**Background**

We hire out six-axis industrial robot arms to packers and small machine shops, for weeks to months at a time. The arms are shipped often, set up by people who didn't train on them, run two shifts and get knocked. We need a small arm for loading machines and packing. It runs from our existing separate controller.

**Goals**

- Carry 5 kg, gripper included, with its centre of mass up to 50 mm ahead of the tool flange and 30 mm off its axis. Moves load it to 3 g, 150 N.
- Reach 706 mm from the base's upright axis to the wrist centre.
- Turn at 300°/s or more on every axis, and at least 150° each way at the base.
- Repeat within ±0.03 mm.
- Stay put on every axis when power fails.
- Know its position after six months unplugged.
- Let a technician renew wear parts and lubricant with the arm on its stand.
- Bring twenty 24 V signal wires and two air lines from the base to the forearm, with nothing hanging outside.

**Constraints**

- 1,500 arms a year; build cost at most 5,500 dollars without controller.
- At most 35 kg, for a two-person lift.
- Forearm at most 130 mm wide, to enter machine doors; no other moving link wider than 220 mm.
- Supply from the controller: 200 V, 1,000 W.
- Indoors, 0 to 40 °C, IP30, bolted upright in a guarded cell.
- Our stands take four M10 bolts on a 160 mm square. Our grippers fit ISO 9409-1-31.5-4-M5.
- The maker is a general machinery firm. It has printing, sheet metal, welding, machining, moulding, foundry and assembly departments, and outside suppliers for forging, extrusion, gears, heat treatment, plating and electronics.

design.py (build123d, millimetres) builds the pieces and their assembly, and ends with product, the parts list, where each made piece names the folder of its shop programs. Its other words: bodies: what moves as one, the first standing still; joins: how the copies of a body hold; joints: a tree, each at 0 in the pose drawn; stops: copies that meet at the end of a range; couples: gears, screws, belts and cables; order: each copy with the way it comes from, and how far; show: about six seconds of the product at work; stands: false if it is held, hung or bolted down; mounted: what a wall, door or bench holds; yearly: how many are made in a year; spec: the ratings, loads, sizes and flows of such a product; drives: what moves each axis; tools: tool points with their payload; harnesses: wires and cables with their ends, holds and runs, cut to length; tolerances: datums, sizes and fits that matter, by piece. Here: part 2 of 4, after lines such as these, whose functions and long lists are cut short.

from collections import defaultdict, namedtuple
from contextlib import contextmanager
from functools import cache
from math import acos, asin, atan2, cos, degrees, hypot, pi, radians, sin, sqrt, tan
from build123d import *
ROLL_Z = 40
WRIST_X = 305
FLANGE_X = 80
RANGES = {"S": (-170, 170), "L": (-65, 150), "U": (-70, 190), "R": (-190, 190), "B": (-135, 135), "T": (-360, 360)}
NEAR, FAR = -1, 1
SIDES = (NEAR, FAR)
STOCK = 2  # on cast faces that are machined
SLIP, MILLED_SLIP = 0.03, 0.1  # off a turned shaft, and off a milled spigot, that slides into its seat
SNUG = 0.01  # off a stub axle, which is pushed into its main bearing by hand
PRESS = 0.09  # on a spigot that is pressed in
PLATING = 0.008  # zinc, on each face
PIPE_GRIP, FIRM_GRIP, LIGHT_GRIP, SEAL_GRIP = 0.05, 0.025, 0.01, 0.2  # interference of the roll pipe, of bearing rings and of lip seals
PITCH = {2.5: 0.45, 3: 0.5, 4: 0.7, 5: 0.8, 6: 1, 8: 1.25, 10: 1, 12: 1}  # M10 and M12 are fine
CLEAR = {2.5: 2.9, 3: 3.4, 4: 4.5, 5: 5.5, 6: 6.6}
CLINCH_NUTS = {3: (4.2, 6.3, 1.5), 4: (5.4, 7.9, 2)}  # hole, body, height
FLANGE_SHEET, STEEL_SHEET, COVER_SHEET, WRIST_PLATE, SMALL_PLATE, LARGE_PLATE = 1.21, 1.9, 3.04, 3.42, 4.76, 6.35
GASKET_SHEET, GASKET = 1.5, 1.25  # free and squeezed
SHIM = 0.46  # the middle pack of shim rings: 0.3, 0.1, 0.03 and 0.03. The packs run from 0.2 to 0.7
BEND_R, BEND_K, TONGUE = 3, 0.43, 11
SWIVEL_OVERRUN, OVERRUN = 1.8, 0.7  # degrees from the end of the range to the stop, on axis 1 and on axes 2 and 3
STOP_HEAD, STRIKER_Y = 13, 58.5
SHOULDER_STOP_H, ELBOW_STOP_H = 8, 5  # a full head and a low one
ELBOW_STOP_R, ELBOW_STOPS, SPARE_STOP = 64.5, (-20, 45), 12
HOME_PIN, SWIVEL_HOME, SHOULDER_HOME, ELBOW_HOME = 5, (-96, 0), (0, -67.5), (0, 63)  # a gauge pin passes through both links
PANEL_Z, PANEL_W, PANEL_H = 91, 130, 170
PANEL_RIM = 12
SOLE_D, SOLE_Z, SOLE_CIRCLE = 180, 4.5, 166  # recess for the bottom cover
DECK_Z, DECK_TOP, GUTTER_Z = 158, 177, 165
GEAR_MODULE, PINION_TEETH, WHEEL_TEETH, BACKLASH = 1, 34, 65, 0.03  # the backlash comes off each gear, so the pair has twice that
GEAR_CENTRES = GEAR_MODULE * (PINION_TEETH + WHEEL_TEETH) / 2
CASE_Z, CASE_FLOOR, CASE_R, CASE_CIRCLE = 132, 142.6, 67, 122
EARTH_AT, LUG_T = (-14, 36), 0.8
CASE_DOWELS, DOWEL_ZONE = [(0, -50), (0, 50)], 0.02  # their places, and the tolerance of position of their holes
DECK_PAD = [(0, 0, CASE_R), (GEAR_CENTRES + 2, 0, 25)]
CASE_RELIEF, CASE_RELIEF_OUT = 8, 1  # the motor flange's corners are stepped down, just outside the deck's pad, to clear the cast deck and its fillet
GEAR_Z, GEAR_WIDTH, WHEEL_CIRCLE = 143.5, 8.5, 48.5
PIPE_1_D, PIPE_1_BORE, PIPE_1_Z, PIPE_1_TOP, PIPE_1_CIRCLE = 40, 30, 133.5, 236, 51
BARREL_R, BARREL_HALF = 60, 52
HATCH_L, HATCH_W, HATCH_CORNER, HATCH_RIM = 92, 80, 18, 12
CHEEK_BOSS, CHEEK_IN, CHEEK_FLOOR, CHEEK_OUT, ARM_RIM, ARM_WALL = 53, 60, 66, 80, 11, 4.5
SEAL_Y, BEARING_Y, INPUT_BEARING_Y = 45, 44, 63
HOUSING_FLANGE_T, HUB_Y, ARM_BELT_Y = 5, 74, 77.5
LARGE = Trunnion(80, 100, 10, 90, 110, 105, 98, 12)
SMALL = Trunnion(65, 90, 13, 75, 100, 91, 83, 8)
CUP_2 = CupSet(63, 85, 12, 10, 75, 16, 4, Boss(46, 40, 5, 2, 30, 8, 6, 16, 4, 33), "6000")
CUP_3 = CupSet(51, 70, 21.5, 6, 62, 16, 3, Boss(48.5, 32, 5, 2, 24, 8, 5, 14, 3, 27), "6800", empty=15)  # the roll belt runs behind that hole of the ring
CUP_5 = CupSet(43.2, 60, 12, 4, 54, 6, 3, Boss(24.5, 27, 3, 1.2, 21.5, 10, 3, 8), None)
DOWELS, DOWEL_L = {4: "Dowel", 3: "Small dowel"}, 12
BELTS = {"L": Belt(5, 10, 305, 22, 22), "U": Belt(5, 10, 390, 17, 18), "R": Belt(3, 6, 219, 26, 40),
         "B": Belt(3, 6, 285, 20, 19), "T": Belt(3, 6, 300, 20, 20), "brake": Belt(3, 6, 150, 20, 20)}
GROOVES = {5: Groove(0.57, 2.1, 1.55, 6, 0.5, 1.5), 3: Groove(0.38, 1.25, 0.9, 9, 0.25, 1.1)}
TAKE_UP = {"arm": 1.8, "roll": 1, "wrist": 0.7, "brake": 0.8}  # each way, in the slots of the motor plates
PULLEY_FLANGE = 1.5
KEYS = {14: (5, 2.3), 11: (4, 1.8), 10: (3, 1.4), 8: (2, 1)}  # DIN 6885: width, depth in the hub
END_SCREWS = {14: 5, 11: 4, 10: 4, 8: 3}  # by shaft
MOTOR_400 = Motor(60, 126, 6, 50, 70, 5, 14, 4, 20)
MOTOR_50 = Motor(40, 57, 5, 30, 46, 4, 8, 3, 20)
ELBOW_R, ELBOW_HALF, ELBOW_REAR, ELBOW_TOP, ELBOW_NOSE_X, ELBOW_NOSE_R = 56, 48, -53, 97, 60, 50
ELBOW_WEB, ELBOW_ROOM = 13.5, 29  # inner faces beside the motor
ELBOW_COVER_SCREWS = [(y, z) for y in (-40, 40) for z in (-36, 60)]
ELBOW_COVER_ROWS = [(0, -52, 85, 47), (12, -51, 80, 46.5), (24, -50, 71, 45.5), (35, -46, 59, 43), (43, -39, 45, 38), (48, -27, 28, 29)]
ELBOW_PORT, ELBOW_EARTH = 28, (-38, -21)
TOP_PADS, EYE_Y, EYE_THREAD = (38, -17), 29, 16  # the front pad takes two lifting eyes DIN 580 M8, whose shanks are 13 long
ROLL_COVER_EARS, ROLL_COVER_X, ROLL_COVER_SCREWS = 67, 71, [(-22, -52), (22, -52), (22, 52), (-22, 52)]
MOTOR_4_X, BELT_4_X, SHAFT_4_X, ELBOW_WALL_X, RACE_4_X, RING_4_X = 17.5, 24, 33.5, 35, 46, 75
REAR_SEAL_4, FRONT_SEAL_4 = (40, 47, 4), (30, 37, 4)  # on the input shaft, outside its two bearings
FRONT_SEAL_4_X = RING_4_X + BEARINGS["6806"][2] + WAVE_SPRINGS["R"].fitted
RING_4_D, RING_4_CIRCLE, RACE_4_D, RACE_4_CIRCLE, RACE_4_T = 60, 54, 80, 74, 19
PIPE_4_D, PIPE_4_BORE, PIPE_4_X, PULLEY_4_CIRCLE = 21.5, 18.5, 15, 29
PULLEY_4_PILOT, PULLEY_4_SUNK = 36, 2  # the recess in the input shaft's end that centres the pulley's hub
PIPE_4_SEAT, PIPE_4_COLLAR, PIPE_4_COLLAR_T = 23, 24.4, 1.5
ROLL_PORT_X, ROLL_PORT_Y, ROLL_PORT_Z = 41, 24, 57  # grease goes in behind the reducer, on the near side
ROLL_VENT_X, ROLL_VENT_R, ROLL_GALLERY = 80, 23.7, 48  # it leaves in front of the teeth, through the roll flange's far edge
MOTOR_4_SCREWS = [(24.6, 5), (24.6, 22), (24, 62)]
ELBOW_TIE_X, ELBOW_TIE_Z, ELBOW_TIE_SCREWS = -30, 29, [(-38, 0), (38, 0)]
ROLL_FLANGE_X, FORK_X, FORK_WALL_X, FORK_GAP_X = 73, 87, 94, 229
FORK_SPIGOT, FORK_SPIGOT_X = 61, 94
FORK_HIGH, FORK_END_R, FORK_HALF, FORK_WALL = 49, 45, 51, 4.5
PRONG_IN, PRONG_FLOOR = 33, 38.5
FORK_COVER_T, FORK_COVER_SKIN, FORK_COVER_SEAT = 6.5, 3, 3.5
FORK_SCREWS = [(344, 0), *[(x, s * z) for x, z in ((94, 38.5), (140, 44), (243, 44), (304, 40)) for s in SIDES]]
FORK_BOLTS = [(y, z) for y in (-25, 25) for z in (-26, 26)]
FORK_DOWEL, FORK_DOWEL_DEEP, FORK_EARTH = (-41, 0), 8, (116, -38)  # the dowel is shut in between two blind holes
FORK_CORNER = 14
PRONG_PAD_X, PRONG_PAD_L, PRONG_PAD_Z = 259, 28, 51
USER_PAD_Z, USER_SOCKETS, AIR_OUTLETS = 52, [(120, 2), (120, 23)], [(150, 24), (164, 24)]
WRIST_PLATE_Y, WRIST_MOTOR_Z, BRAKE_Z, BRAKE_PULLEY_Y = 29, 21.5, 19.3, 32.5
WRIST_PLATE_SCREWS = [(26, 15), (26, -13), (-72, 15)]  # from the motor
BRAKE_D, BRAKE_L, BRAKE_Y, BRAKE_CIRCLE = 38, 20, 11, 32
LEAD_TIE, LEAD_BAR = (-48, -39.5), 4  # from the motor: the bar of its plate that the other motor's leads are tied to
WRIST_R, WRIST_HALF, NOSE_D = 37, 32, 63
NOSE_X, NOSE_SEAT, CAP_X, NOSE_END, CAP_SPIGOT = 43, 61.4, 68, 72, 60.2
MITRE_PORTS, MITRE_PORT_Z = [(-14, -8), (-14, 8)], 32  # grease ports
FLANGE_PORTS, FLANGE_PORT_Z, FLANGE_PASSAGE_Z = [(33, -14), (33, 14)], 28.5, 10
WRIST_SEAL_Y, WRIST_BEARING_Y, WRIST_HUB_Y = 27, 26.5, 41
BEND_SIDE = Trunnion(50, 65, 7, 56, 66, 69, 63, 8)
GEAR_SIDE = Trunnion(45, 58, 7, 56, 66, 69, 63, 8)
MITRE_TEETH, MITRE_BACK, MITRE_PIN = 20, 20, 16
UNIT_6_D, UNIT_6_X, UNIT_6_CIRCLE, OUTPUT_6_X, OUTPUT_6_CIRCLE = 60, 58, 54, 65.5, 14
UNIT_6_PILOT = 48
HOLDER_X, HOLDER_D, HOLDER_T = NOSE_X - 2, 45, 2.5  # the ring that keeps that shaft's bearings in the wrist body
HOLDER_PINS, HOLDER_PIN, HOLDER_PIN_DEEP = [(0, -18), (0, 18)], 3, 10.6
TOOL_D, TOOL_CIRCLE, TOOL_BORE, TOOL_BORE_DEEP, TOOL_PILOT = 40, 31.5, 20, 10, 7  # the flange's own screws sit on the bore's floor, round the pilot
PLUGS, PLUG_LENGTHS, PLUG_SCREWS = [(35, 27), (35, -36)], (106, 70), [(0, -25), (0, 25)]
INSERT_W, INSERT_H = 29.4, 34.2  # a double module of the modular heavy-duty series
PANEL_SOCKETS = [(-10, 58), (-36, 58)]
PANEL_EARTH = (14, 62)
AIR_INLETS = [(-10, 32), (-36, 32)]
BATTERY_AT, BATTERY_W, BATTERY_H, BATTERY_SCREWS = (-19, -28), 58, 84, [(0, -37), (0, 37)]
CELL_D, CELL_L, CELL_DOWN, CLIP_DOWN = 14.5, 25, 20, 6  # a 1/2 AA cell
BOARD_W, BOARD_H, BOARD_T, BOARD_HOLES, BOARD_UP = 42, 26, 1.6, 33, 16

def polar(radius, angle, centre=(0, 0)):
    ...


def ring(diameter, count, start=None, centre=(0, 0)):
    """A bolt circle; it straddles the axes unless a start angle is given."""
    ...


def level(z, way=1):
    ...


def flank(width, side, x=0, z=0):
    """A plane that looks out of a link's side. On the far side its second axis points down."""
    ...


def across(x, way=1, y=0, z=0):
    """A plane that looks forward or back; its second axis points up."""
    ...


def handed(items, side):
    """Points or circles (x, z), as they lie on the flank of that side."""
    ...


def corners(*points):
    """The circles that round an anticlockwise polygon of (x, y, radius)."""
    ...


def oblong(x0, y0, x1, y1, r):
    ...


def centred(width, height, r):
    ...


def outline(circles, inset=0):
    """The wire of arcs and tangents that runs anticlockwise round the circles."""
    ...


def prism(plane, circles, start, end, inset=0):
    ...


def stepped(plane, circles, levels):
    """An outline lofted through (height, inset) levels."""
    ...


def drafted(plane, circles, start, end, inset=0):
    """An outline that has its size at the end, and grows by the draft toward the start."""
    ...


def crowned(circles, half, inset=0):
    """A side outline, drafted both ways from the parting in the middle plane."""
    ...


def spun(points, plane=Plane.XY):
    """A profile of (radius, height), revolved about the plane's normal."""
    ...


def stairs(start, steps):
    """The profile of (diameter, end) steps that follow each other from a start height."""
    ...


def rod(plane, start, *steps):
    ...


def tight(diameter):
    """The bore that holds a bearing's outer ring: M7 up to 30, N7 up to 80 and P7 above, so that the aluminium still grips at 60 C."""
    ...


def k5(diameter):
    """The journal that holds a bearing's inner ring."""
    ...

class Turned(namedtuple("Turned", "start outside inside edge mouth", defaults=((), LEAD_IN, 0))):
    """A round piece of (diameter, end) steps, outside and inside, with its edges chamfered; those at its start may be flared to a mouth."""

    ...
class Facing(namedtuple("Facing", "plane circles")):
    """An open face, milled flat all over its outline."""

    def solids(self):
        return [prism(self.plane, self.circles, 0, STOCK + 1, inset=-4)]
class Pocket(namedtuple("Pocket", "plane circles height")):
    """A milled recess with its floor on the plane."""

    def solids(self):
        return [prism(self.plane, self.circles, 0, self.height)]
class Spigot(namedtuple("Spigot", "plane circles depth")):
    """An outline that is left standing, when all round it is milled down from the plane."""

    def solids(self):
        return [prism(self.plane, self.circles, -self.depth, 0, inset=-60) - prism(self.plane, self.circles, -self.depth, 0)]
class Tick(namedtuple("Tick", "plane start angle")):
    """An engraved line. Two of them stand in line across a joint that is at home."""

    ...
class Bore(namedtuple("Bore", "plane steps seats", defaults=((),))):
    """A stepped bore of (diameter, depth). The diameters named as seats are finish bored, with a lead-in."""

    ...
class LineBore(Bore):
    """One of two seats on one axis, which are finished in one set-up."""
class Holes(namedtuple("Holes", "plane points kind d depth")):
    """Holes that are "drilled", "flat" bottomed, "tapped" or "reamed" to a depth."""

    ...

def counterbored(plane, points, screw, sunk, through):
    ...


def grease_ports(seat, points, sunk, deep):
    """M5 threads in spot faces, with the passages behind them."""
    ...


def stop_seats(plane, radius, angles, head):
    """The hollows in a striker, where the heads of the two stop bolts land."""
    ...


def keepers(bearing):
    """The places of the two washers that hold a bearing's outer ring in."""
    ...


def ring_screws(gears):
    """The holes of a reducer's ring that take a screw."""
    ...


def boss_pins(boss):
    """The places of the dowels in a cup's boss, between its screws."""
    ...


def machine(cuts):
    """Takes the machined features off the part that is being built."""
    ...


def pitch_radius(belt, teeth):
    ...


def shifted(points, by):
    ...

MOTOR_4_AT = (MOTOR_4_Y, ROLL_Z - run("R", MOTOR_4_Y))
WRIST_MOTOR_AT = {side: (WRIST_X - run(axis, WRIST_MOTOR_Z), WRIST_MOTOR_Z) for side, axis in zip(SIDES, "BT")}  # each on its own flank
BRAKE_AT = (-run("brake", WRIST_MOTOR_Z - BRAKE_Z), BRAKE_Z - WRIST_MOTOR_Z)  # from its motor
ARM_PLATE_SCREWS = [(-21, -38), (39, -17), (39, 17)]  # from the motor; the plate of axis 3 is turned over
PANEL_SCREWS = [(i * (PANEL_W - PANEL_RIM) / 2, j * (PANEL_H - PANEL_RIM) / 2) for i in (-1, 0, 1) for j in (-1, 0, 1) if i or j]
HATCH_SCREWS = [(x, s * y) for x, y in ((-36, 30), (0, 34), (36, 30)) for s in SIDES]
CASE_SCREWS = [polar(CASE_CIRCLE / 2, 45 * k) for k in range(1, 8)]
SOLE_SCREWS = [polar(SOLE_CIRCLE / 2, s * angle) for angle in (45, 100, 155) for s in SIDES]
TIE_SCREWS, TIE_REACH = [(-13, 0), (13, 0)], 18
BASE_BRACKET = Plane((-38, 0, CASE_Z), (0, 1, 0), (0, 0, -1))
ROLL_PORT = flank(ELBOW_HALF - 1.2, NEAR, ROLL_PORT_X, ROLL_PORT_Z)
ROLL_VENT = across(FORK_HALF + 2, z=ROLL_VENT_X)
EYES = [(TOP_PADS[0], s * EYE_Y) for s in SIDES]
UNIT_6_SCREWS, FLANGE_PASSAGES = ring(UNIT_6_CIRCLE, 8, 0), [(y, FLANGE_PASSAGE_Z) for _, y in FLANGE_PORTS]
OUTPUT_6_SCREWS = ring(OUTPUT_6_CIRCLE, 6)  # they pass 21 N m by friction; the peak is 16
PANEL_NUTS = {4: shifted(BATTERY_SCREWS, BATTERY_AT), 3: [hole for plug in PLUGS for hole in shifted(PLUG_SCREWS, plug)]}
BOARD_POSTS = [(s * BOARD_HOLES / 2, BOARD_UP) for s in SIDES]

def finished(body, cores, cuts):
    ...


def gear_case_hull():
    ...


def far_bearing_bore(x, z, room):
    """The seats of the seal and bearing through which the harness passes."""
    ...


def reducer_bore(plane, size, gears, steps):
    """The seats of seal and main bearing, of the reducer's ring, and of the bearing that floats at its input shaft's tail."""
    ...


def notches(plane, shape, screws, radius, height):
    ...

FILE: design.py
def roll_cover_outline():
    """A ring with a chin and a crest for its four screws."""
    a, b, c, d = ROLL_COVER_SCREWS
    return [(*a, 9), (0, -11.6, ELBOW_NOSE_R), (*b, 9), (0, 0, ELBOW_NOSE_R), (*c, 6), (0, 8.6, ELBOW_NOSE_R), (*d, 6), (0, 0, ELBOW_NOSE_R)]


@cache
def elbow_body():
    rear = ELBOW_REAR - 1
    side_view = [(rear + 4, -49, 4), (0, 0, ELBOW_R - 1.5), (48, ELBOW_TOP - 6, 5), (-30, ELBOW_TOP - 31, 30), (rear + 4, 84, 4)]
    end_view = corners((-ELBOW_HALF, -70, 5), (ELBOW_HALF, -70, 5), (ELBOW_HALF, ELBOW_TOP + 1, 18), (-ELBOW_HALF, ELBOW_TOP + 1, 18))
    with BuildPart() as part:
        add(crowned(side_view, BARREL_HALF))
        add(prism(across(0), end_view, -80, 80), mode=Mode.INTERSECT)
        add(crowned([(0, 0, ELBOW_R - 0.6)], BARREL_HALF + STOCK))
        add(spun([(0, 32), (44, 32), (ELBOW_NOSE_R + 1.5, 48), (ELBOW_NOSE_R + 1.5, 56), (ELBOW_NOSE_R, 58), (0, 58)], across(0, z=ROLL_Z)))
        add(prism(across(0, z=ROLL_Z), roll_cover_outline(), 40, 70, inset=-0.5) & crowned(oblong(47, -40, ELBOW_NOSE_X + 1, 110, 3), BARREL_HALF))
        add(drafted(flank(0, NEAR), corners((-54.2, 37, 1), (-47.5, 34, 2), (-29, 52, 2), (-34.5, 63.5, 3), (-45, 62, 6), (-54.2, 52, 6)), 0, STRIKER_Y))  # striker
        add(drafted(flank(0, NEAR), corners((14, 48, 2), (11, 73, 5), (-11, 73, 5), (-14, 48, 2)), 0, BARREL_HALF - 0.3))  # pad for the home pin
        for x in TOP_PADS:
            add(stepped(Plane.XZ, oblong(x - 11, 70, x + 11, ELBOW_TOP + 5, 2.8), [(-42, 2.5), (-39, 0.9), (0, 0), (39, 0.9), (42, 2.5)]))
    return part.part


@cache
def elbow_cores():
    roll = across(0, z=ROLL_Z)
    with BuildPart() as room:
        add(prism(Plane.XZ, corners((-44, -42.5, 3), (26, -42.5, 6), (ELBOW_WALL_X, -34, 4), (ELBOW_WALL_X, 90, 4), (-44, 90, 10)), -42, 42))
        add(prism(across(0), corners((-42, -60, 5), (42, -60, 5), (42, 91, 14), (-42, 91, 14)), -60, 60), mode=Mode.INTERSECT)
        add(prism(across(0), oblong(-33, -42, 33, 76, 5), ELBOW_REAR - 25, -40))
        add(rod(flank(0, NEAR), ELBOW_WEB, (80, 26), (100, 40), (110, 50)), mode=Mode.SUBTRACT)
        add(rod(flank(0, FAR), ELBOW_ROOM, (100, 40), (110, 50)), mode=Mode.SUBTRACT)
        add(prism(across(0), oblong(22, -2, 50, 68, 2), MOTOR_4_X + SMALL_PLATE - 1.5, 40), mode=Mode.SUBTRACT)  # rib for the motor plate
        add(prism(across(0), [(*MOTOR_4_SCREWS[2], 5)], MOTOR_4_X + SMALL_PLATE - 1.5, 40), mode=Mode.SUBTRACT)
        add(prism(Plane.XY, [(0, -ELBOW_PORT, 6)], -45, -36), mode=Mode.SUBTRACT)  # wall round the grease port
        add([prism(Plane.XY, [(x, y, 9)], ELBOW_TOP - EYE_THREAD - 4, ELBOW_TOP) for x, y in EYES], mode=Mode.SUBTRACT)
        add(rod(across(0, 1, *MOTOR_4_AT), 30, (14, 38)))
        add(prism(across(0), [(*MOTOR_4_AT, 14.2), (0, ROLL_Z, 21.2)], BELT_4_X - 1.5, ELBOW_WALL_X - 0.5))
        add(rod(roll, SHAFT_4_X - 2, (55, ELBOW_WALL_X + 1)), mode=Mode.SUBTRACT)  # boss for the input shaft's seal
        add(rod(roll, SHAFT_4_X - 15, (37, SHAFT_4_X - 12), (43.5, 48), (76, ELBOW_NOSE_X + 22)))
        add(rod(flank(0, FAR), ELBOW_ROOM - 0.2, (79, 33), (86, BARREL_HALF + 25)))
    with BuildPart() as gearing:
        add(rod(flank(0, NEAR), CUP_3.ring_y + 1.5, (66, 33), (86, BARREL_HALF + 25)))
    return [room.part, gearing.part]


def elbow_cuts():
    near, nose, rear = flank(BARREL_HALF, NEAR), across(ELBOW_NOSE_X, z=ROLL_Z), across(ELBOW_REAR, -1)
    seat, shoulder, rib = BARREL_HALF - CUP_3.ring_y, BARREL_HALF - BEARING_Y + SMALL.width, across(MOTOR_4_X + SMALL_PLATE, -1)
    top = level(ELBOW_TOP + 3)
    return [
        Facing(near, [(0, 0, ELBOW_R - 3.6)]),
        reducer_bore(near, SMALL, CUP_3, [(SMALL.seal, BARREL_HALF - SEAL_Y), (SMALL.seat, shoulder), (83, shoulder + 1)]),
        Holes(near.offset(-seat), ring_screws(CUP_3), "tapped", 3, 9.2),
        *stop_seats(flank(0, NEAR), ELBOW_STOP_R, (ELBOW_STOPS[0] - RANGES["U"][1] - OVERRUN, ELBOW_STOPS[1] - RANGES["U"][0] + OVERRUN), ELBOW_STOP_H),
        Holes(near, [ELBOW_HOME], "reamed", HOME_PIN, 5),
        Holes(level(-ELBOW_R - 0.5, -1), [(0, ELBOW_PORT)], "drilled", 4.2, 23),  # grease port
        Holes(level(-ELBOW_R - 0.5, -1), [(0, ELBOW_PORT)], "tapped", 5, 7.5),
        Facing(flank(BARREL_HALF, FAR), [(0, 0, ELBOW_R)]),
        far_bearing_bore(0, 0, ELBOW_ROOM - 0.5),
        Facing(nose, roll_cover_outline()),
        Holes(nose, ROLL_COVER_SCREWS, "tapped", 5, 10.5),
        Bore(nose, [(RACE_4_D, ELBOW_NOSE_X - RACE_4_X), (52, ELBOW_NOSE_X - 38), (REAR_SEAL_4[1], ELBOW_NOSE_X - SHAFT_4_X)], (RACE_4_D, 52, REAR_SEAL_4[1])),
        Holes(across(RACE_4_X, z=ROLL_Z), ring(RACE_4_CIRCLE, 12), "tapped", 3, 7),
        Holes(across(RACE_4_X), [(NEAR * ROLL_PORT_Y, ROLL_PORT_Z)], "drilled", 3, RACE_4_X - ROLL_PORT_X),
        *grease_ports(ROLL_PORT, [(0, 0)], 3.2, ELBOW_HALF - ROLL_PORT_Y),
        Pocket(rear, oblong(-70, -75, 70, 110, 20), 5),
        Holes(rear, ELBOW_COVER_SCREWS, "tapped", 4, 8),
        Holes(rear, [*shifted(ELBOW_TIE_SCREWS, (0, ELBOW_TIE_Z)), ELBOW_EARTH], "tapped", 4, 8),
        Pocket(rib, oblong(-28.6, -12, -10, 76, 8), 3),
        Holes(rib, [(-y, z) for y, z in MOTOR_4_SCREWS], "tapped", 3, 8),
        Pocket(top, oblong(-40, -50, 60, 50, 10), 3),
        Holes(top, EYES, "tapped", 8, EYE_THREAD),
    ]


def make_elbow_casing():
    return finished(elbow_body(), elbow_cores(), elbow_cuts())


@cache
def elbow_cover_body():
    """A domed cap that stands on z = 0."""
    def dome(wall):
        rows = [(-STOCK, *ELBOW_COVER_ROWS[0][1:]), *ELBOW_COVER_ROWS[1:]]
        deepest = rows[-1][0]
        return Solid.make_loft([level(depth - wall * max(depth / deepest, 0) ** 2) * outline(
            corners((-half, low, 10 + depth / 5), (half, low, 10 + depth / 5), (half, high, 20), (-half, high, 20)), wall) for depth, low, high, half in rows])

    def flutes(radius, start, lean):
        return [stepped(Plane.XY, [(y, z, radius), (1.5 * y, z, radius)], [(start, 0), (50, -lean)]) for y, z in ELBOW_COVER_SCREWS]

    with BuildPart() as room:
        add(dome(3.5))
        add(flutes(8, -STOCK - 1, 1.5), mode=Mode.SUBTRACT)
    with BuildPart() as part:
        add(dome(0))
        add(flutes(5, 4.5, 1.5), mode=Mode.SUBTRACT)
        add(room.part, mode=Mode.SUBTRACT)
    return part.part


def elbow_cover_cuts():
    return [Facing(level(0, -1), oblong(-47, -85, 47, 52, 10)),
            Holes(level(0, -1), handed(ELBOW_COVER_SCREWS, FAR), "drilled", CLEAR[4], 5),
            Holes(level(4.5), ELBOW_COVER_SCREWS, "flat", 8.5, 0.5)]


def make_elbow_cover():
    return finished(elbow_cover_body(), [], elbow_cover_cuts())


def fork_outline(rear):
    """The forearm from the side: parallel, then tapering a little into the round end."""
    return [(rear + 6, 6 - FORK_HIGH, 6), (255, 200 - FORK_HIGH, 200), (WRIST_X, 0, FORK_END_R), (255, FORK_HIGH - 200, 200), (rear + 6, FORK_HIGH - 6, 6)]


@cache
def fork_body():
    with BuildPart() as part:
        add(crowned(fork_outline(FORK_X - 1), FORK_HALF + STOCK))
        add(stepped(Plane.XZ, oblong(106, 40, 175, USER_PAD_Z + 2, 5), [(-38, 4.5), (-33, 0.7), (0, 0), (15, 0.4), (20, 4.5)]))  # pad of the user outlets
        pads = shifted(centred(PRONG_PAD_L, 2 * PRONG_PAD_Z, 3), (PRONG_PAD_X, 0))  # for the user's cable clips
        add(crowned(pads, FORK_HALF - 1.5))
    return part.part


@cache
def fork_cores():
    inner = FORK_HIGH - FORK_WALL
    with BuildPart() as room:
        add(prism(Plane.XZ, oblong(FORK_WALL_X + 1, 0.2 - inner, FORK_GAP_X - 5, inner - 0.2, 4), -FORK_HALF, FORK_HALF))
        for side in SIDES:
            out = flank(0, side)
            add(prism(out, fork_outline(FORK_WALL_X - FORK_WALL + 1.2), PRONG_FLOOR + 1.5, FORK_HALF + 20, inset=FORK_WALL))
            for x, z in shifted(WRIST_PLATE_SCREWS, WRIST_MOTOR_AT[side]):  # ribs for the motor plate
                root = (FORK_GAP_X, z, 5) if x > 200 else (x, FORK_HIGH, 5)
                add(prism(out, [(x, z, 5), root], 16, WRIST_PLATE_Y + 1.5), mode=Mode.SUBTRACT)
            add([p for seat in notches(flank(PRONG_FLOOR + 0.5, side), fork_outline(FORK_X), FORK_SCREWS, 4.2, 15) for p in seat.solids()], mode=Mode.SUBTRACT)
        add(prism(flank(0, NEAR), [(*FORK_EARTH, 5), (FORK_EARTH[0], -FORK_HIGH, 5)], 26, PRONG_FLOOR + 1.5), mode=Mode.SUBTRACT)
    with BuildPart() as gap:
        add(prism(Plane.XY, oblong(FORK_GAP_X, -PRONG_IN, 375, PRONG_IN, 2), -70, 70))
        add(rod(flank(0, NEAR, WRIST_X), -PRONG_FLOOR - 1.5, (BEND_SIDE.land - 2 * STOCK, PRONG_FLOOR + 1.5)))
    return [room.part, gap.part]


def fork_cuts():
    rear, pad, cuts = across(FORK_X, -1), level(USER_PAD_Z), []
    for side in SIDES:
        floor, motor = flank(PRONG_FLOOR, side, WRIST_X), WRIST_MOTOR_AT[side]
        cuts += [Facing(flank(FORK_HALF, side), fork_outline(FORK_X)),
                 Pocket(floor, [(0, 0, BEND_SIDE.flange / 2 + 0.5)], FORK_HALF - PRONG_FLOOR),
                 LineBore(floor, [(BEND_SIDE.land, PRONG_FLOOR - PRONG_IN + 1)], (BEND_SIDE.land,)),
                 *[Pocket(flank(WRIST_PLATE_Y, side), shifted(oblong(*seat, 4.5), motor), 12) for seat in ((-82, 5, -62, 22), (16, -22, 32.2, 22))],
                 Pocket(flank(18, side), oblong(FORK_WALL_X, -37, FORK_WALL_X + 13, 37, 6), FORK_HALF - 18),
                 Holes(flank(FORK_HALF, side), FORK_SCREWS, "tapped", 4, 8),
                 Holes(floor, ring(BEND_SIDE.circle, BEND_SIDE.screws), "tapped", 3, 7),
                 Holes(flank(WRIST_PLATE_Y, side), shifted(WRIST_PLATE_SCREWS, motor), "tapped", 4, 8.5)]
    return cuts + [
        Pocket(flank(PRONG_FLOOR, NEAR), [(*FORK_EARTH, 6)], STOCK),
        Holes(flank(PRONG_FLOOR, NEAR), [FORK_EARTH], "tapped", 4, 8),
        Facing(rear, centred(2 * FORK_HALF + 4, 2 * FORK_HIGH, 5)),
        Bore(rear, [(FORK_SPIGOT, 9)], (FORK_SPIGOT,)),
        Holes(rear, FORK_BOLTS, "drilled", CLEAR[6], 9),
        Holes(rear, [(-FORK_DOWEL[0], FORK_DOWEL[1])], "reamed", 4, DOWEL_L - FORK_DOWEL_DEEP + 0.3),
        Holes(across(FORK_GAP_X + 3), FORK_BOLTS, "flat", 11, 9),  # the driver's way to the four bolts
        Facing(pad, oblong(106, -20, 175, 38, 5)),
        Holes(pad, USER_SOCKETS, "tapped", 12, 9.5),
        Holes(pad, AIR_OUTLETS, "tapped", 10, 9.5),
        Tick(level(FORK_END_R + 0.3), (WRIST_X, -PRONG_IN), -90),
        *[Holes(level(way * (PRONG_PAD_Z + 0.5), way), [(PRONG_PAD_X, s * (PRONG_IN + 3.5)) for s in SIDES], "tapped", 4, 8) for way in SIDES],
    ]


def make_fork():
    return finished(fork_body(), fork_cores(), fork_cuts())


@cache
def fork_cover_body():
    """A flat lid that stands on z = 0."""
    shape, depth = fork_outline(FORK_X), FORK_COVER_T - FORK_COVER_SKIN
    with BuildPart() as room:
        add(stepped(Plane.XY, shape, [(-1, FORK_WALL), (depth, FORK_WALL + 1)]))
        add([stepped(Plane.XY, [(x, y, 7)], [(-1, 0), (depth, -1)]) for x, y in FORK_SCREWS], mode=Mode.SUBTRACT)
    with BuildPart() as part:
        add(stepped(Plane.XY, shape, [(-1, 0), (FORK_COVER_T - 2, 0.2), (FORK_COVER_T - 0.6, 0.8), (FORK_COVER_T, 2.2)]))
        add(room.part, mode=Mode.SUBTRACT)
    return part.part


def fork_cover_cuts():
    seat = level(FORK_COVER_SEAT)
    return [Facing(level(0, -1), fork_outline(FORK_X)),
            Holes(level(0, -1), FORK_SCREWS, "drilled", CLEAR[4], FORK_COVER_SEAT + 0.5),
            *notches(seat, fork_outline(FORK_X), FORK_SCREWS, 4.4, FORK_COVER_T - FORK_COVER_SEAT)]


def make_fork_cover():
    return finished(fork_cover_body(), [], fork_cover_cuts())

@cache
def wrist_body():
    with BuildPart() as part:
        add(crowned([(0, 0, WRIST_R - 0.5)], WRIST_HALF + STOCK))
        add(spun([(0, 0), (NOSE_D / 2 - 3, 0), (NOSE_D / 2 - 2, 31), (NOSE_D / 2, 34), (NOSE_D / 2, NOSE_X + 1), (0, NOSE_X + STOCK)], across(0)))
        add(stepped(Plane.XZ, oblong(0, -30, 39, 30, 5), [(-25, 4), (-21, 0.5), (0, 0), (21, 0.5), (25, 4)]))  # shoulders
    return part.part


@cache
def wrist_cores():
    barrel = rod(flank(0, FAR), -WRIST_HALF - 18, (61, -21.5), (56, -14), (44, 19), (50, 21.5), (54, WRIST_HALF + 18))
    return [barrel + rod(across(0), 0, (18, NOSE_X - 10), (22, NOSE_X + 18))]


def wrist_cuts():
    near, far, nose = flank(WRIST_HALF, NEAR), flank(WRIST_HALF, FAR), across(NOSE_X)
    seal, shoulder, seat = WRIST_HALF - WRIST_SEAL_Y, WRIST_HALF - WRIST_BEARING_Y + BEND_SIDE.width, WRIST_HALF - CUP_5.ring_y
    return [
        Facing(near, [(0, 0, WRIST_R)]),
        Bore(near, [(BEND_SIDE.seal, seal), (BEND_SIDE.seat, shoulder), (61, shoulder + 2), (CUP_5.ring_d, seat)],
             (BEND_SIDE.seal, BEND_SIDE.seat, CUP_5.ring_d)).holding(BEND_SIDE.seat),
        Holes(near.offset(-seat), ring_screws(CUP_5), "tapped", 3, 7),
        Facing(far, [(0, 0, WRIST_R)]),
        Bore(far, [(GEAR_SIDE.seal, seal), (GEAR_SIDE.seat, shoulder), (54, shoulder + 2)], (GEAR_SIDE.seal, GEAR_SIDE.seat)).holding(GEAR_SIDE.seat),
        Facing(nose, [(0, 0, NOSE_D / 2)]),
        Bore(nose, [(UNIT_6_PILOT, NOSE_X - HOLDER_X), (26, 12), (22, 28)], (UNIT_6_PILOT, 26)).holding(26),
        Holes(across(HOLDER_X), HOLDER_PINS, "reamed", HOLDER_PIN, HOLDER_PIN_DEEP),
        Holes(nose, UNIT_6_SCREWS, "tapped", 3, 7.5),
        Holes(nose.offset(-2), FLANGE_PASSAGES, "drilled", 3, NOSE_X - 2 - FLANGE_PORTS[0][0]),
        *grease_ports(level(FLANGE_PORT_Z), FLANGE_PORTS, 2.5, FLANGE_PORT_Z - FLANGE_PASSAGE_Z + 1),
        *grease_ports(level(MITRE_PORT_Z), MITRE_PORTS, 4.5, 18),
        Tick(level(WRIST_R - 0.4), (0, -WRIST_HALF), 90),
    ]


def make_wrist_body():
    return finished(wrist_body(), wrist_cores(), wrist_cuts())


# ---------------------------------------------------------------- milled pieces

def gear_case_outline():
    """The motor's flange, and a lug at each screw with a bay between."""
    lugs = [(x, y, CASE_R - CASE_CIRCLE / 2) for x, y in CASE_SCREWS]
    bays = [(*polar(62, 22.5 + 45 * k), -15) for k in range(1, 7)]
    return [*gear_case_hull()[:2], *[circle for pair in zip(lugs, bays) for circle in pair], lugs[-1]]


def gear_case_reliefs():
    """An open step over each corner of the motor's flange; its wall runs along the flank of the deck's pad."""
    nose, _, radius = DECK_PAD[1]
    slant, wall = degrees(acos((CASE_R - radius) / nose)), CASE_R + CASE_RELIEF_OUT
    return [Pocket(level(DECK_Z - CASE_RELIEF).rotated((0, 0, side * slant)), oblong(wall, -55, wall + 20, 55, 9), CASE_RELIEF) for side in SIDES]


def gear_case_cuts():
    floor, under, deep = level(CASE_FLOOR), level(CASE_Z, -1), DECK_Z - CASE_FLOOR
    chamber = [(0, 0, 41), (*polar(49.5, -33), -7), (GEAR_CENTRES, 0, 20.5), (*polar(49.5, 33), -7)]
    return [
        Pocket(floor, chamber, deep),
        *gear_case_reliefs(),
        Bore(floor, [(52, 8), (44, 11)], (52,)),
        Bore(floor.shift_origin((GEAR_CENTRES, 0, CASE_FLOOR)), [(35, 6), (30, 11)], (35,)),
        Bore(under.shift_origin((GEAR_CENTRES, 0, CASE_Z)), [(MOTOR_400.pilot, 3)], (MOTOR_400.pilot,)),
        *counterbored(under, CASE_SCREWS, 4, 18, DECK_Z - CASE_Z + 0.5),
        Holes(under, ring(MOTOR_400.circle, 4, centre=(GEAR_CENTRES, 0)), "tapped", 5, 7.2),
        Holes(BASE_BRACKET, TIE_SCREWS, "tapped", 4, 7.5),
        Holes(under, [EARTH_AT], "tapped", 4, 7),
        Holes(level(DECK_Z), CASE_DOWELS, "reamed", 4, 6),
    ]


def make_gear_case():
    with BuildPart() as part:
        extrude(level(CASE_Z) * Face(outline(gear_case_outline())), DECK_Z - CASE_Z)
        machine(gear_case_cuts())
    return part.part


def roll_flange_outline():
    return centred(2 * FORK_HALF + 4, 2 * FORK_HIGH, FORK_CORNER)


def roll_mark(half_width, x, angle):
    return Tick(Plane((-half_width, 0, 0), (0, 0, 1), (-1, 0, 0)), (x, 0), angle)


def roll_flange_cuts():
    """The spigot and the dowel that place the fork are cut in one set-up."""
    rear, front, through = level(ROLL_FLANGE_X, -1), level(FORK_SPIGOT_X), FORK_SPIGOT_X - ROLL_FLANGE_X + 0.5
    _, seal, width = FRONT_SEAL_4
    steps = [(RING_4_D, RING_4_X), (ROLL_GALLERY, RING_4_X + 1), (42, FRONT_SEAL_4_X), (seal, FRONT_SEAL_4_X + width), (PIPE_4_SEAT, FORK_SPIGOT_X - 0.5)]
    return [
        Spigot(front, [(0, 0, (FORK_SPIGOT - MILLED_SLIP) / 2)], FORK_SPIGOT_X - FORK_X),
        Bore(front, [(PIPE_4_COLLAR + 0.5, PIPE_4_COLLAR_T)]),
        Holes(level(FORK_X), [FORK_DOWEL], "reamed", 4, FORK_DOWEL_DEEP),
        Bore(rear, [(d, x - ROLL_FLANGE_X) for d, x in steps], (RING_4_D, 42, seal, PIPE_4_SEAT)),
        Holes(rear, ring(RING_4_CIRCLE, 16), "drilled", CLEAR[3], through),
        Holes(level(RING_4_X, -1), [(ROLL_VENT_R, 0)], "flat", 2.5, ROLL_VENT_X + 1 - RING_4_X),
        Holes(ROLL_VENT, [(0, 0)], "drilled", 3, FORK_HALF + 2 - ROLL_VENT_R),
        Holes(ROLL_VENT, [(0, 0)], "tapped", 5, 7.5),
        Holes(rear, FORK_BOLTS, "tapped", 6, 16.5),
        roll_mark(FORK_HALF + 2, ROLL_FLANGE_X, 0),
    ]


def make_roll_flange():
    with BuildPart() as part:
        extrude(level(ROLL_FLANGE_X) * Face(outline(roll_flange_outline())), FORK_SPIGOT_X - ROLL_FLANGE_X)
        machine(roll_flange_cuts())
    return part.part


def roll_cover_cuts():
    """It is centred on the roll reducer, and closes over that one's screws."""
    rear, rim = level(ELBOW_NOSE_X, -1), ELBOW_NOSE_R - 0.5
    return [
        Spigot(level(ROLL_COVER_X), [(0, 0, rim)], ROLL_COVER_X - ROLL_COVER_EARS),
        Holes(level(ROLL_COVER_EARS), ROLL_COVER_SCREWS, "drilled", CLEAR[5], ROLL_COVER_EARS + 0.5 - ELBOW_NOSE_X),
        Bore(rear, [(RACE_4_D, RACE_4_X + RACE_4_T + 3.5 - ELBOW_NOSE_X), (RING_4_D + 1, ROLL_COVER_X + 0.5 - ELBOW_NOSE_X)], (RACE_4_D,)),
        roll_mark(rim, ROLL_COVER_X, 180),
    ]


def make_roll_cover():
    with BuildPart() as part:
        extrude(level(ELBOW_NOSE_X) * Face(outline(roll_cover_outline())), ROLL_COVER_X - ELBOW_NOSE_X)
        machine(roll_cover_cuts())
    return part.part


# ---------------------------------------------------------------- turned pieces

class Keyseat(namedtuple("Keyseat", "shaft middle length")):
    """The seat of a DIN 6885 key, on the +x side of a shaft."""

    @property
    def plane(self):
        width, in_hub = KEYS[self.shaft]
        return Plane((self.shaft / 2 + in_hub - 0.2 - width, 0, self.middle), (0, 0, 1), (1, 0, 0))

    def solids(self):
        width = KEYS[self.shaft][0]
        return [prism(self.plane, [(s * (self.length - width) / 2, 0, width / 2) for s in SIDES], 0, width)]


class Keyway(namedtuple("Keyway", "bore start end")):
    """The groove of a DIN 6885 key, through a hub."""

    def solids(self):
        width, in_hub = KEYS[self.bore]
        return [Solid.make_box(self.bore / 2 + in_hub, width, self.end - self.start, Plane((0, -width / 2, self.start)))]


class Grooves(namedtuple("Grooves", "plane belt teeth")):
    """The tooth gaps of a pulley, from the plane down to its flange."""

    def circles(self):
        """The gap on +x: its round root, between the rounded corners of two teeth. Their tangents are the flared flanks."""
        form, tip = GROOVES[self.belt.pitch], tip_radius(self.belt, self.teeth)
        root, corner = tip - form.depth + form.root, tip - form.tip - 0.01
        angle = form.flare + degrees(asin((form.root + form.tip - root * sin(radians(form.flare))) / corner))
        return [(corner, -angle, form.tip), (root, 0, -form.root), (corner, angle, form.tip)]

    def solids(self):
        teeth = [(*polar(out, angle + 360 * k / self.teeth), r) for k in range(self.teeth) for out, angle, r in self.circles()]
        gaps = Face(Wire.make_circle(tip_radius(self.belt, self.teeth) + 4), [outline(teeth)])
        return [Solid.extrude(self.plane * gaps, -self.plane.z_dir * (self.belt.width + 1))]


def lathe_piece(shape, cuts=()):
    with BuildPart() as part:
        revolve(shape.section(), Axis.Z)
        machine(cuts)
    return part.part


def abutment(size):
    """The diameter that bears on a main bearing's inner ring alone."""
    return size.journal + round(0.3 * (size.seat - size.journal))


def journal_steps(size, bearing_end, floor, flange_t, shimmed=True):
    """A stub axle's outside. It slides into its bearing, whose inner ring the preload clamps against a shim, or else against a turned shoulder."""
    journal = [(size.journal - SNUG, bearing_end + SHIM)] if shimmed else [(size.journal - SNUG, bearing_end), (abutment(size), SEAL_Y)]
    return [*journal, (size.land - SLIP, floor), (size.flange, floor + flange_t)]


def grease_outlet(room):
    return [(room / 2 - 2.4, 0)]


def cup_seat(gears, room, top):
    """The steps and holes of a housing that holds a cup: its room, the pilot, threads and dowel holes for its boss, and the grease's way out."""
    boss = gears.boss
    pins = [Holes(level(boss.face, -1), boss_pins(boss), "reamed", boss.pin, DOWEL_L - boss.thickness)] if boss.pin else []
    return [(room, boss.face - boss.pilot), (boss.d, boss.face)], [
        Holes(level(top), grease_outlet(room), "drilled", 4.2, top - boss.face + boss.pilot + 0.5), Holes(level(top), grease_outlet(room), "tapped", 5, 7),
        Holes(level(boss.face, -1), ring(boss.circle, boss.screws), "tapped", boss.screw, boss.length - boss.thickness + 1.5 * PITCH[boss.screw]), *pins]


def flange_holes(size, floor=CHEEK_FLOOR, thick=HOUSING_FLANGE_T, screw=4):
    """The ring of bolts, and two threads for the screws that jack a housing out."""
    face = level(floor + thick)
    return [Holes(face, ring(size.circle, size.screws), "drilled", CLEAR[screw], thick + 0.5),
            Holes(face, ring(size.circle, 2, 0), "tapped", screw, thick + 1.5)]


def drive_housing(size, gears):
    """A stub axle on the belt side: it holds the reducer's cup, and the seal and outer bearing of its input shaft."""
    top = CHEEK_FLOOR + HOUSING_FLANGE_T
    seat, holes = cup_seat(gears, gears.pitch_d + 6, top)
    inside = [*seat, (13.5, INPUT_BEARING_Y - 3.5), (16, INPUT_BEARING_Y - 0.5), (22, INPUT_BEARING_Y), (tight(26), top)]
    return Turned(BEARING_Y - size.width, journal_steps(size, BEARING_Y, CHEEK_FLOOR, HOUSING_FLANGE_T, shimmed=False), inside), [
        *flange_holes(size), Holes(level(top), keepers("6000"), "tapped", 3, 6.5), *holes]


def cable_housing():
    outside = journal_steps(SMALL, BEARING_Y, CHEEK_FLOOR, HOUSING_FLANGE_T)
    return Turned(BEARING_Y - SMALL.width, outside, [(56, SEAL_Y + 5), (66, outside[-1][1])], 0.8), flange_holes(SMALL)


def wrist_housing(size):
    face, thick = level(WRIST_HUB_Y), WRIST_HUB_Y - PRONG_FLOOR
    if size == BEND_SIDE:
        seat, holes = cup_seat(CUP_5, 45, WRIST_HUB_Y)
        inside, outer = [*seat, (14, WRIST_HUB_Y - 12), (tight(16), WRIST_HUB_Y - 7), (tight(22), WRIST_HUB_Y)], "608"
    else:
        inside, outer, holes = [(30, WRIST_HUB_Y - 15.5), (26, WRIST_HUB_Y - 14), (tight(30), WRIST_HUB_Y)], "6903", []
    return Turned(WRIST_BEARING_Y - size.width, journal_steps(size, WRIST_BEARING_Y, PRONG_FLOOR, thick), inside, 0.3), [
        *flange_holes(size, PRONG_FLOOR, thick, 3), Holes(face, keepers(outer), "tapped", 3, 6.5), *holes]


def make_shoulder_housing():
    return lathe_piece(*drive_housing(LARGE, CUP_2))


def make_elbow_housing():
    return lathe_piece(*drive_housing(SMALL, CUP_3))


def make_cable_housing():
    return lathe_piece(*cable_housing())


def make_bend_housing():
    return lathe_piece(*wrist_housing(BEND_SIDE))


def make_gear_housing():
    return lathe_piece(*wrist_housing(GEAR_SIDE))


def collar():
    return Turned(CHEEK_FLOOR + HOUSING_FLANGE_T, [(14, HUB_Y)], [(10.1, HUB_Y)], 0.3), []


def make_collar():
    return lathe_piece(*collar())


def swivel_pipe():
    outside = [(PIPE_1_D, PIPE_1_TOP - 3.5), (60 - SLIP, PIPE_1_TOP)]
    inside = [(PIPE_1_BORE, PIPE_1_TOP - 1.2), (42, PIPE_1_TOP)]  # the O-ring's recess
    return Turned(PIPE_1_Z, outside, inside, 0.3, mouth=2), [Holes(level(PIPE_1_TOP), ring(PIPE_1_CIRCLE, 4), "drilled", CLEAR[3], 4)]


def make_swivel_pipe():
    return lathe_piece(*swivel_pipe())


def roll_pipe():
    """A tube that is pressed into the roll flange, up to its collar."""
    outside = [(PIPE_4_D, FORK_SPIGOT_X - 7), (PIPE_4_SEAT + PIPE_GRIP, FORK_SPIGOT_X - PIPE_4_COLLAR_T), (PIPE_4_COLLAR, FORK_SPIGOT_X)]
    return Turned(PIPE_4_X, outside, [(PIPE_4_BORE, FORK_SPIGOT_X)]), []


def make_roll_pipe():
    return lathe_piece(*roll_pipe())


def bearing_holder():
    """Two dowels keep a pair of its holes over the grease passages. Their own holes are blind, so that they can't walk into the cam."""
    back, top = level(HOLDER_X, -1), HOLDER_X + HOLDER_T
    return Turned(HOLDER_X, [(HOLDER_D, top)], [(22, top)], 0.2), [
        Holes(back, HOLDER_PINS, "flat", HOLDER_PIN + 0.3, DOWEL_L - HOLDER_PIN_DEEP + 0.25),
        Holes(back, FLANGE_PASSAGES + handed(FLANGE_PASSAGES, FAR), "drilled", 3, HOLDER_T + 0.5)]


def make_bearing_holder():
    return lathe_piece(*bearing_holder())


def nose():
    return Turned(NOSE_X + 0.2, [(NOSE_D, CAP_X)], [(UNIT_6_D + 0.2, UNIT_6_X), (48, NOSE_SEAT), (CAP_SPIGOT, CAP_X)], 0.3), [
        Holes(level(NOSE_SEAT), UNIT_6_SCREWS, "drilled", CLEAR[3], 4)]


def make_nose():
    return lathe_piece(*nose())


def nose_cap():
    return Turned(CAP_X - 3.5, [(CAP_SPIGOT + PRESS, CAP_X), (NOSE_D, NOSE_END)], [(47, NOSE_END - 2), (TOOL_D + 1, NOSE_END)], 0.6), [
        Tick(level(NOSE_END), (0, TOOL_D / 2 + 1), 90)]  # at home, the flange's pin hole stands by it


def make_nose_cap():
    return lathe_piece(*nose_cap())


def tool_flange():
    """Its fits are cut with room for the zinc. Plated, the rim is 39.98 (h8), the bore 20.01 and the pilot's 7.007 (H7), and the pin hole what a 5 H7 reamer leaves."""
    face, floor = level(FLANGE_X), FLANGE_X - TOOL_BORE_DEEP  # ISO 9409-1-31.5-4-M5
    rim, bore, pilot = TOOL_D - 0.02 - 2 * PLATING, TOOL_BORE + 0.01 + 2 * PLATING, TOOL_PILOT + 0.007 + 2 * PLATING
    return Turned(OUTPUT_6_X, [(rim, FLANGE_X)], [(pilot, floor), (bore, FLANGE_X)]), [
        Holes(level(floor), OUTPUT_6_SCREWS, "drilled", CLEAR[3], floor - OUTPUT_6_X + 0.5),
        Holes(face, ring(TOOL_CIRCLE, 4), "tapped", 5, 9),
        Holes(face, [(0, TOOL_CIRCLE / 2)], "reamed", 5 + 2 * PLATING, 7)]


def make_tool_flange():
    return lathe_piece(*tool_flange())


def end_thread(top, shaft):
    return Holes(level(top), [(0, 0)], "tapped", END_SCREWS[shaft], 2 * END_SCREWS[shaft])


def mitre_pin_hole():
    return Holes(Plane((8.5, 0, MITRE_PIN), (0, 0, 1), (1, 0, 0)), [(0, 0)], "drilled", 2, 17)


def cross_shaft():
    top = WRIST_HUB_Y + 8
    return Turned(8, [(6, MITRE_BACK), (20, WRIST_HUB_Y - 14), (k5(17), WRIST_HUB_Y - 0.2), (8 - SLIP, top)], edge=0.3), [
        end_thread(top, 8), Keyseat(8, top - 4, 6), mitre_pin_hole()]


def make_cross_shaft():
    return lathe_piece(*cross_shaft())


def brake_shaft():
    top = BRAKE_PULLEY_Y + 8
    steps = [(8 - SLIP, BRAKE_Y - 4), (k5(10), BRAKE_Y - 1.1), (9.6, BRAKE_Y), (k5(10), WRIST_PLATE_Y), (13, BRAKE_PULLEY_Y), (8 - SLIP, top)]  # groove to DIN 471
    return Turned(BRAKE_Y - 14, steps, edge=0.3), [end_thread(top, 8), Keyseat(8, top - 4, 6), Keyseat(8, BRAKE_Y - 9, 6)]


def make_brake_shaft():
    return lathe_piece(*brake_shaft())


def brake_housing():
    top = WRIST_PLATE_Y
    return Turned(BRAKE_Y, [(BRAKE_D, top)], [(tight(26), BRAKE_Y + 8), (22, top - 8), (tight(26), top)], 0.3), [
        Holes(level(top), ring(BRAKE_CIRCLE, 3, 0), "tapped", 3, 6.5),
        Holes(level(BRAKE_Y, -1), ring(BRAKE_CIRCLE, 3), "tapped", 2.5, 6.5)]


def make_brake_housing():
    return lathe_piece(*brake_housing())


def tip_radius(belt, teeth):
    return pitch_radius(belt, teeth) - GROOVES[belt.pitch].rise


def pulley(axis, role, bore, hub_d, hub_length, flange_t=PULLEY_FLANGE):
    """A timing pulley that stands on its hub, with one flange, so that the belt slides on from the other end."""
    belt = BELTS[axis]
    teeth = getattr(belt, role)
    tip, top = 2 * tip_radius(belt, teeth), hub_length + flange_t + belt.width + 1
    flange = REAR_SEAL_4[0] - 0.5 if (axis, role) == ("R", "driven") else round(tip + 3.3)  # the roll pulley goes in through its shaft's seal
    shape = Turned(0, [(hub_d, hub_length), (flange, hub_length + flange_t), (tip, top)], [(bore, top)], 0.3)
    fixing = Keyway(bore, 0, top) if bore in KEYS else Holes(level(top), ring(PULLEY_4_CIRCLE, 4), "drilled", CLEAR[3], top + 0.5)
    return shape, [Grooves(level(top), belt, teeth), fixing]


PULLEYS = {  # axis, end of the belt, bore, hub diameter, hub length; the bend pulley's flange is thinner, to clear its bearing's keeper washers
    "Shoulder motor pulley": ("L", "driver", 14, 23, 5.5), "Shoulder pulley": ("L", "driven", 10, 15, 1.5),
    "Elbow motor pulley": ("U", "driver", 11, 19, 5.5), "Elbow pulley": ("U", "driven", 10, 15, 1.5),
    "Roll motor pulley": ("R", "driver", 8, 14, 1.5), "Roll pulley": ("R", "driven", 23, PULLEY_4_PILOT - SLIP, PULLEY_4_SUNK + 1.5),
    "Bend pulley": ("B", "driven", 8, 12.4, 1.5, 1), "Wrist pulley": ("T", "driven", 8, 20, 0.5),
}


def make_shoulder_motor_pulley():
    return lathe_piece(*pulley(*PULLEYS["Shoulder motor pulley"]))


def make_shoulder_pulley():
    return lathe_piece(*pulley(*PULLEYS["Shoulder pulley"]))


def make_elbow_motor_pulley():
    return lathe_piece(*pulley(*PULLEYS["Elbow motor pulley"]))


def make_elbow_pulley():
    return lathe_piece(*pulley(*PULLEYS["Elbow pulley"]))


def make_roll_motor_pulley():
    return lathe_piece(*pulley(*PULLEYS["Roll motor pulley"]))


def make_roll_pulley():
    return lathe_piece(*pulley(*PULLEYS["Roll pulley"]))


def make_bend_pulley():
    return lathe_piece(*pulley(*PULLEYS["Bend pulley"]))


def make_wrist_pulley():
    return lathe_piece(*pulley(*PULLEYS["Wrist pulley"]))


def twin_pulley():
    """On a wrist motor: one track for the brake's belt, one for the axis's."""
    belt = BELTS["B"]
    tip, track = 2 * tip_radius(belt, belt.driver), belt.width + 1
    top = 2.5 + 2 * track + PULLEY_FLANGE
    shape = Turned(0, [(14, 2.5), (tip, 2.5 + track), (round(tip + 3.3), top - track), (tip, top)], [(8, top)], 0.3)
    return shape, [Grooves(level(top), belt, belt.driver), Grooves(level(2.5, -1), belt, belt.driver), Keyway(8, 0, top)]


def make_twin_pulley():
    return lathe_piece(*twin_pulley())


def gear_outline(teeth, backlash=BACKLASH):
    """Involute teeth of 20 degrees, one of them on +x."""
    pitch = GEAR_MODULE * teeth / 2
    base, root, tip = pitch * cos(radians(20)), pitch - 1.25 * GEAR_MODULE, pitch + GEAR_MODULE

    def half_angle(radius):
        pressure = acos(min(base / radius, 1))
        return degrees(pi / (2 * teeth) - backlash / (2 * pitch) + tan(radians(20)) - radians(20) - tan(pressure) + pressure)

    edges = []
    for k in range(teeth):
        up, down = ([polar(r, 360 * k / teeth + s * half_angle(r)) for r in (root, pitch, tip)] for s in (-1, 1))
        following = polar(root, 360 * (k + 1) / teeth - half_angle(root))
        edges += [Edge.make_three_point_arc(*up), Edge.make_line(up[2], down[2]), Edge.make_three_point_arc(*down[::-1]), Edge.make_line(down[0], following)]
    return Wire(edges)


class Teeth(namedtuple("Teeth", "count start end")):
    """The gaps of a hobbed spur gear."""

    def solids(self):
        gaps = Face(Wire.make_circle(GEAR_MODULE * (self.count / 2 + 3)), [gear_outline(self.count)])
        return [Solid.extrude(level(self.start) * gaps, (0, 0, self.end - self.start))]


def pinion():
    start, top = CASE_Z + MOTOR_400.shoulder, GEAR_Z + GEAR_WIDTH + 1
    shape = Turned(start, [(25, GEAR_Z), (GEAR_MODULE * (PINION_TEETH + 2), top)], [(MOTOR_400.shaft, top)], 0.3)
    return shape, [Keyway(MOTOR_400.shaft, start, top), Teeth(PINION_TEETH, GEAR_Z, top)]


def make_pinion():
    return lathe_piece(*pinion())


def wheel():
    top = GEAR_Z + GEAR_WIDTH
    shape = Turned(GEAR_Z, [(GEAR_MODULE * (WHEEL_TEETH + 2), top), (59, DECK_Z + 2)], [(56, GEAR_Z + 3.5), (42, DECK_Z), (55 + SLIP, DECK_Z + 2)], 0.3)
    return shape, [Holes(level(DECK_Z), ring(WHEEL_CIRCLE, 6), "drilled", CLEAR[3], 12), Teeth(WHEEL_TEETH, GEAR_Z, top)]


def make_wheel():
    return lathe_piece(*wheel())


# ---------------------------------------------------------------- sheet pieces

Flat = namedtuple("Flat", "thickness circles windows tapped", defaults=((), ()))


def sheet_piece(flat):
    with BuildPart() as part:
        with BuildSketch():
            add(Face(outline(flat.circles)))
            add([Face(outline(window)) for window in flat.windows], mode=Mode.SUBTRACT)
        extrude(amount=flat.thickness)
        machine(sheet_threads(flat))
    return part.part


def sheet_threads(flat):
    return [Holes(level(flat.thickness), points, "tapped", screw, flat.thickness + 2.5 * PITCH[screw]) for screw, points in flat.tapped]


def rounds(points, diameter):
    return [[(x, y, diameter / 2)] for x, y in points]


def slots(points, width, angle, drive):
    """Slots along which a motor or brake is shifted to tighten its belt."""
    return [[(*polar(s * TAKE_UP[drive], angle, p), width / 2) for s in SIDES] for p in points]


def motor_holes(motor):
    return ring(motor.circle, 4) if motor.square == 60 else ring(motor.circle, 2, 45)


def arm_motor_plate():
    shape = corners((-30, -46.5, 4), (-13, -46.5, 4), (-13, -30, 4), (45.5, -30, 8), (45.5, 30, 8), (-30, 30, 3))
    return Flat(LARGE_PLATE, shape, rounds([(0, 0)], MOTOR_400.pilot + 0.4) + slots(ARM_PLATE_SCREWS, CLEAR[4], 90, "arm"), [(5, motor_holes(MOTOR_400))])


def make_arm_motor_plate():
    return sheet_piece(arm_motor_plate())


def roll_motor_plate():
    y, z = MOTOR_4_AT
    shape = corners((y - 20.3, z - 20.3, 3), (28.4, z - 20.3, 3), (28.4, 67, 3), (19.5, 67, 3), (19.5, 14, 12), (y - 20.3, z + 20.3, 3))
    return Flat(SMALL_PLATE, shape, rounds([MOTOR_4_AT], MOTOR_50.pilot + 0.4) + slots(MOTOR_4_SCREWS, CLEAR[3], 90, "roll"), [(4, ring(MOTOR_50.circle, 2, 135, MOTOR_4_AT))])


def make_roll_motor_plate():
    return sheet_piece(roll_motor_plate())


def wrist_motor_plate():
    """It keeps the brake's bearing in, and is so thin that the brake's pulley has its flange 0.6 above it."""
    x, y = LEAD_TIE
    tongue = [(x - 8, -20.6, 3), (x - 8, y - LEAD_BAR / 2, 2), (x + 8, y - LEAD_BAR / 2, 2), (x + 8, -20.6, 3)]
    shape = corners((-65, -20.6, 8), *tongue, (31, -20.6, 5), (31, 20.6, 5), (-28, 20.6, 2), (-32, 17, 2), (-63, 17, 2), (-66, 20.6, 2), (-78, 20.6, 4), (-78, 8, 4))
    windows = rounds([(0, 0)], MOTOR_50.pilot + 0.4) + slots([BRAKE_AT], 22, 0, "brake") + slots(ring(BRAKE_CIRCLE, 3, 0, BRAKE_AT), CLEAR[3], 0, "brake")
    windows.append(shifted(centred(9, LEAD_BAR, 1.5), (x, y + LEAD_BAR)))
    return Flat(WRIST_PLATE, shape, windows + slots(WRIST_PLATE_SCREWS, CLEAR[4], 0, "wrist"), [(4, motor_holes(MOTOR_50))])


def make_wrist_motor_plate():
    return sheet_piece(wrist_motor_plate())


def belt_flange():
    return Flat(FLANGE_SHEET, [(0, 0, 11)], rounds([(0, 0)], 3.2))


def make_belt_flange():
    return sheet_piece(belt_flange())


def panel():
    windows = rounds(PANEL_SCREWS, CLEAR[4]) + rounds(PANEL_SOCKETS + AIR_INLETS, 12.3) + [shifted(centred(INSERT_W + 1, INSERT_H + 1, 2), p) for p in PLUGS]
    windows.append(shifted(centred(BATTERY_W - 10, BATTERY_H - 24, 3), BATTERY_AT))
    for screw, points in PANEL_NUTS.items():
        windows += rounds(points, CLINCH_NUTS[screw][0])
    return Flat(STEEL_SHEET, centred(PANEL_W, PANEL_H, 5), windows + rounds([PANEL_EARTH], 4))


def make_panel():
    return sheet_piece(panel())


def panel_gasket():
    return Flat(GASKET_SHEET, centred(PANEL_W, PANEL_H, 5), rounds(PANEL_SCREWS, CLEAR[4]) + [centred(PANEL_W - 2 * PANEL_RIM, PANEL_H - 2 * PANEL_RIM, 8)])


def make_panel_gasket():
    return sheet_piece(panel_gasket())

def battery_plate():
    windows = rounds(BATTERY_SCREWS, CLEAR[4]) + rounds(BOARD_POSTS, 4.2) + rounds([(0, -CLIP_DOWN)], 3)
    return Flat(STEEL_SHEET, centred(BATTERY_W, BATTERY_H, 4), windows)


def make_battery_plate():
    return sheet_piece(battery_plate())


def head_cover():
    return Flat(COVER_SHEET, centred(HATCH_L, HATCH_W, HATCH_CORNER), rounds(HATCH_SCREWS, CLEAR[4]))


def make_head_cover():
    return sheet_piece(head_cover())


def head_gasket():
    window = centred(HATCH_L - 2 * HATCH_RIM, HATCH_W - 2 * HATCH_RIM, HATCH_CORNER - 8)
    return Flat(GASKET_SHEET, centred(HATCH_L, HATCH_W, HATCH_CORNER), rounds(HATCH_SCREWS, CLEAR[4]) + [window])


def make_head_gasket():
    return sheet_piece(head_gasket())


def bottom_cover():
    return Flat(STEEL_SHEET, [(0, 0, SOLE_D / 2 - 1)], rounds(SOLE_SCREWS, CLEAR[4]))


def make_bottom_cover():
    return sheet_piece(bottom_cover())


def tie_flat(holes, screw, length, root=7):
    """A foot, and a tongue with a head that keeps a cable tie from slipping off."""
    wide, heel = (holes[1][0] + 4.3, -5) if screw == 4 else (8.6, -2.3)
    half = [(wide, heel, 3), (wide, root, 2), (TONGUE / 2, root, 1), (TONGUE / 2, length - 4, 1), (9, length - 4, 1.5), (9, length, 1.5)]
    return Flat(STEEL_SHEET, corners(*half, *[(-x, y, r) for x, y, r in reversed(half)]), rounds(holes, CLEAR[screw]))


def tie_plate():
    return tie_flat(TIE_SCREWS, 4, TIE_REACH + 8)


def make_tie_plate():
    return sheet_piece(tie_plate())


class Bracket(namedtuple("Bracket", "holes screw foot leg root", defaults=(7,))):
    """A tie plate whose tongue is bent up square, a foot's length from its holes."""
    allowance = pi / 2 * (BEND_R + BEND_K * STEEL_SHEET)

    def flat(self):
        return tie_flat(self.holes, self.screw, self.foot + self.allowance + self.leg, self.root)


BASE_TIE = Bracket(TIE_SCREWS, 4, 16, 72, root=74)
ELBOW_TIE = Bracket(ELBOW_TIE_SCREWS, 4, 8.2, ELBOW_TIE_X - ELBOW_REAR + 4)
FORK_TIE = Bracket([polar(RING_4_CIRCLE / 2, angle, (0, RING_4_CIRCLE / 2)) for angle in (258.75, 281.25)], 3, 13, 20)


def bent_piece(bracket):
    blank, line = sheet_piece(bracket.flat()), Axis((0, bracket.foot, STEEL_SHEET + BEND_R), (1, 0, 0))
    leg = split(blank, Plane.XZ.offset(-bracket.foot - bracket.allowance), Keep.BOTTOM)
    with BuildPart() as part:
        add(blank)
        split(bisect_by=Plane.XZ.offset(-bracket.foot))
        revolve(part.faces().sort_by(Axis.Y)[-1], line, 90)
        add((Pos(0, -bracket.allowance) * leg).rotate(line, 90))
    return part.part


def make_base_bracket():
    return bent_piece(BASE_TIE)


def make_elbow_bracket():
    return bent_piece(ELBOW_TIE)


def make_fork_bracket():
    return bent_piece(FORK_TIE)


def make_battery_board():
    with BuildPart() as part:
        with BuildSketch():
            Rectangle(BOARD_W, BOARD_H)
            with GridLocations(BOARD_HOLES, 0, 2, 1):
                Circle(1.6, mode=Mode.SUBTRACT)
        extrude(amount=BOARD_T)
    return part.part


# ---------------------------------------------------------------- bought parts, to their catalogue sizes

def ring_of(points, cuts=()):
    with BuildPart() as part:
        with BuildSketch(Plane.XZ):
            with BuildLine():
                Polyline(*points, close=True)
            make_face()
        revolve(axis=Axis.Z)
        machine(cuts)
    return part.part


def tube(bore, outside, start, end):
    return ring_of(stairs(start, [(outside, end)]) + stairs(end, [(bore, start)]))
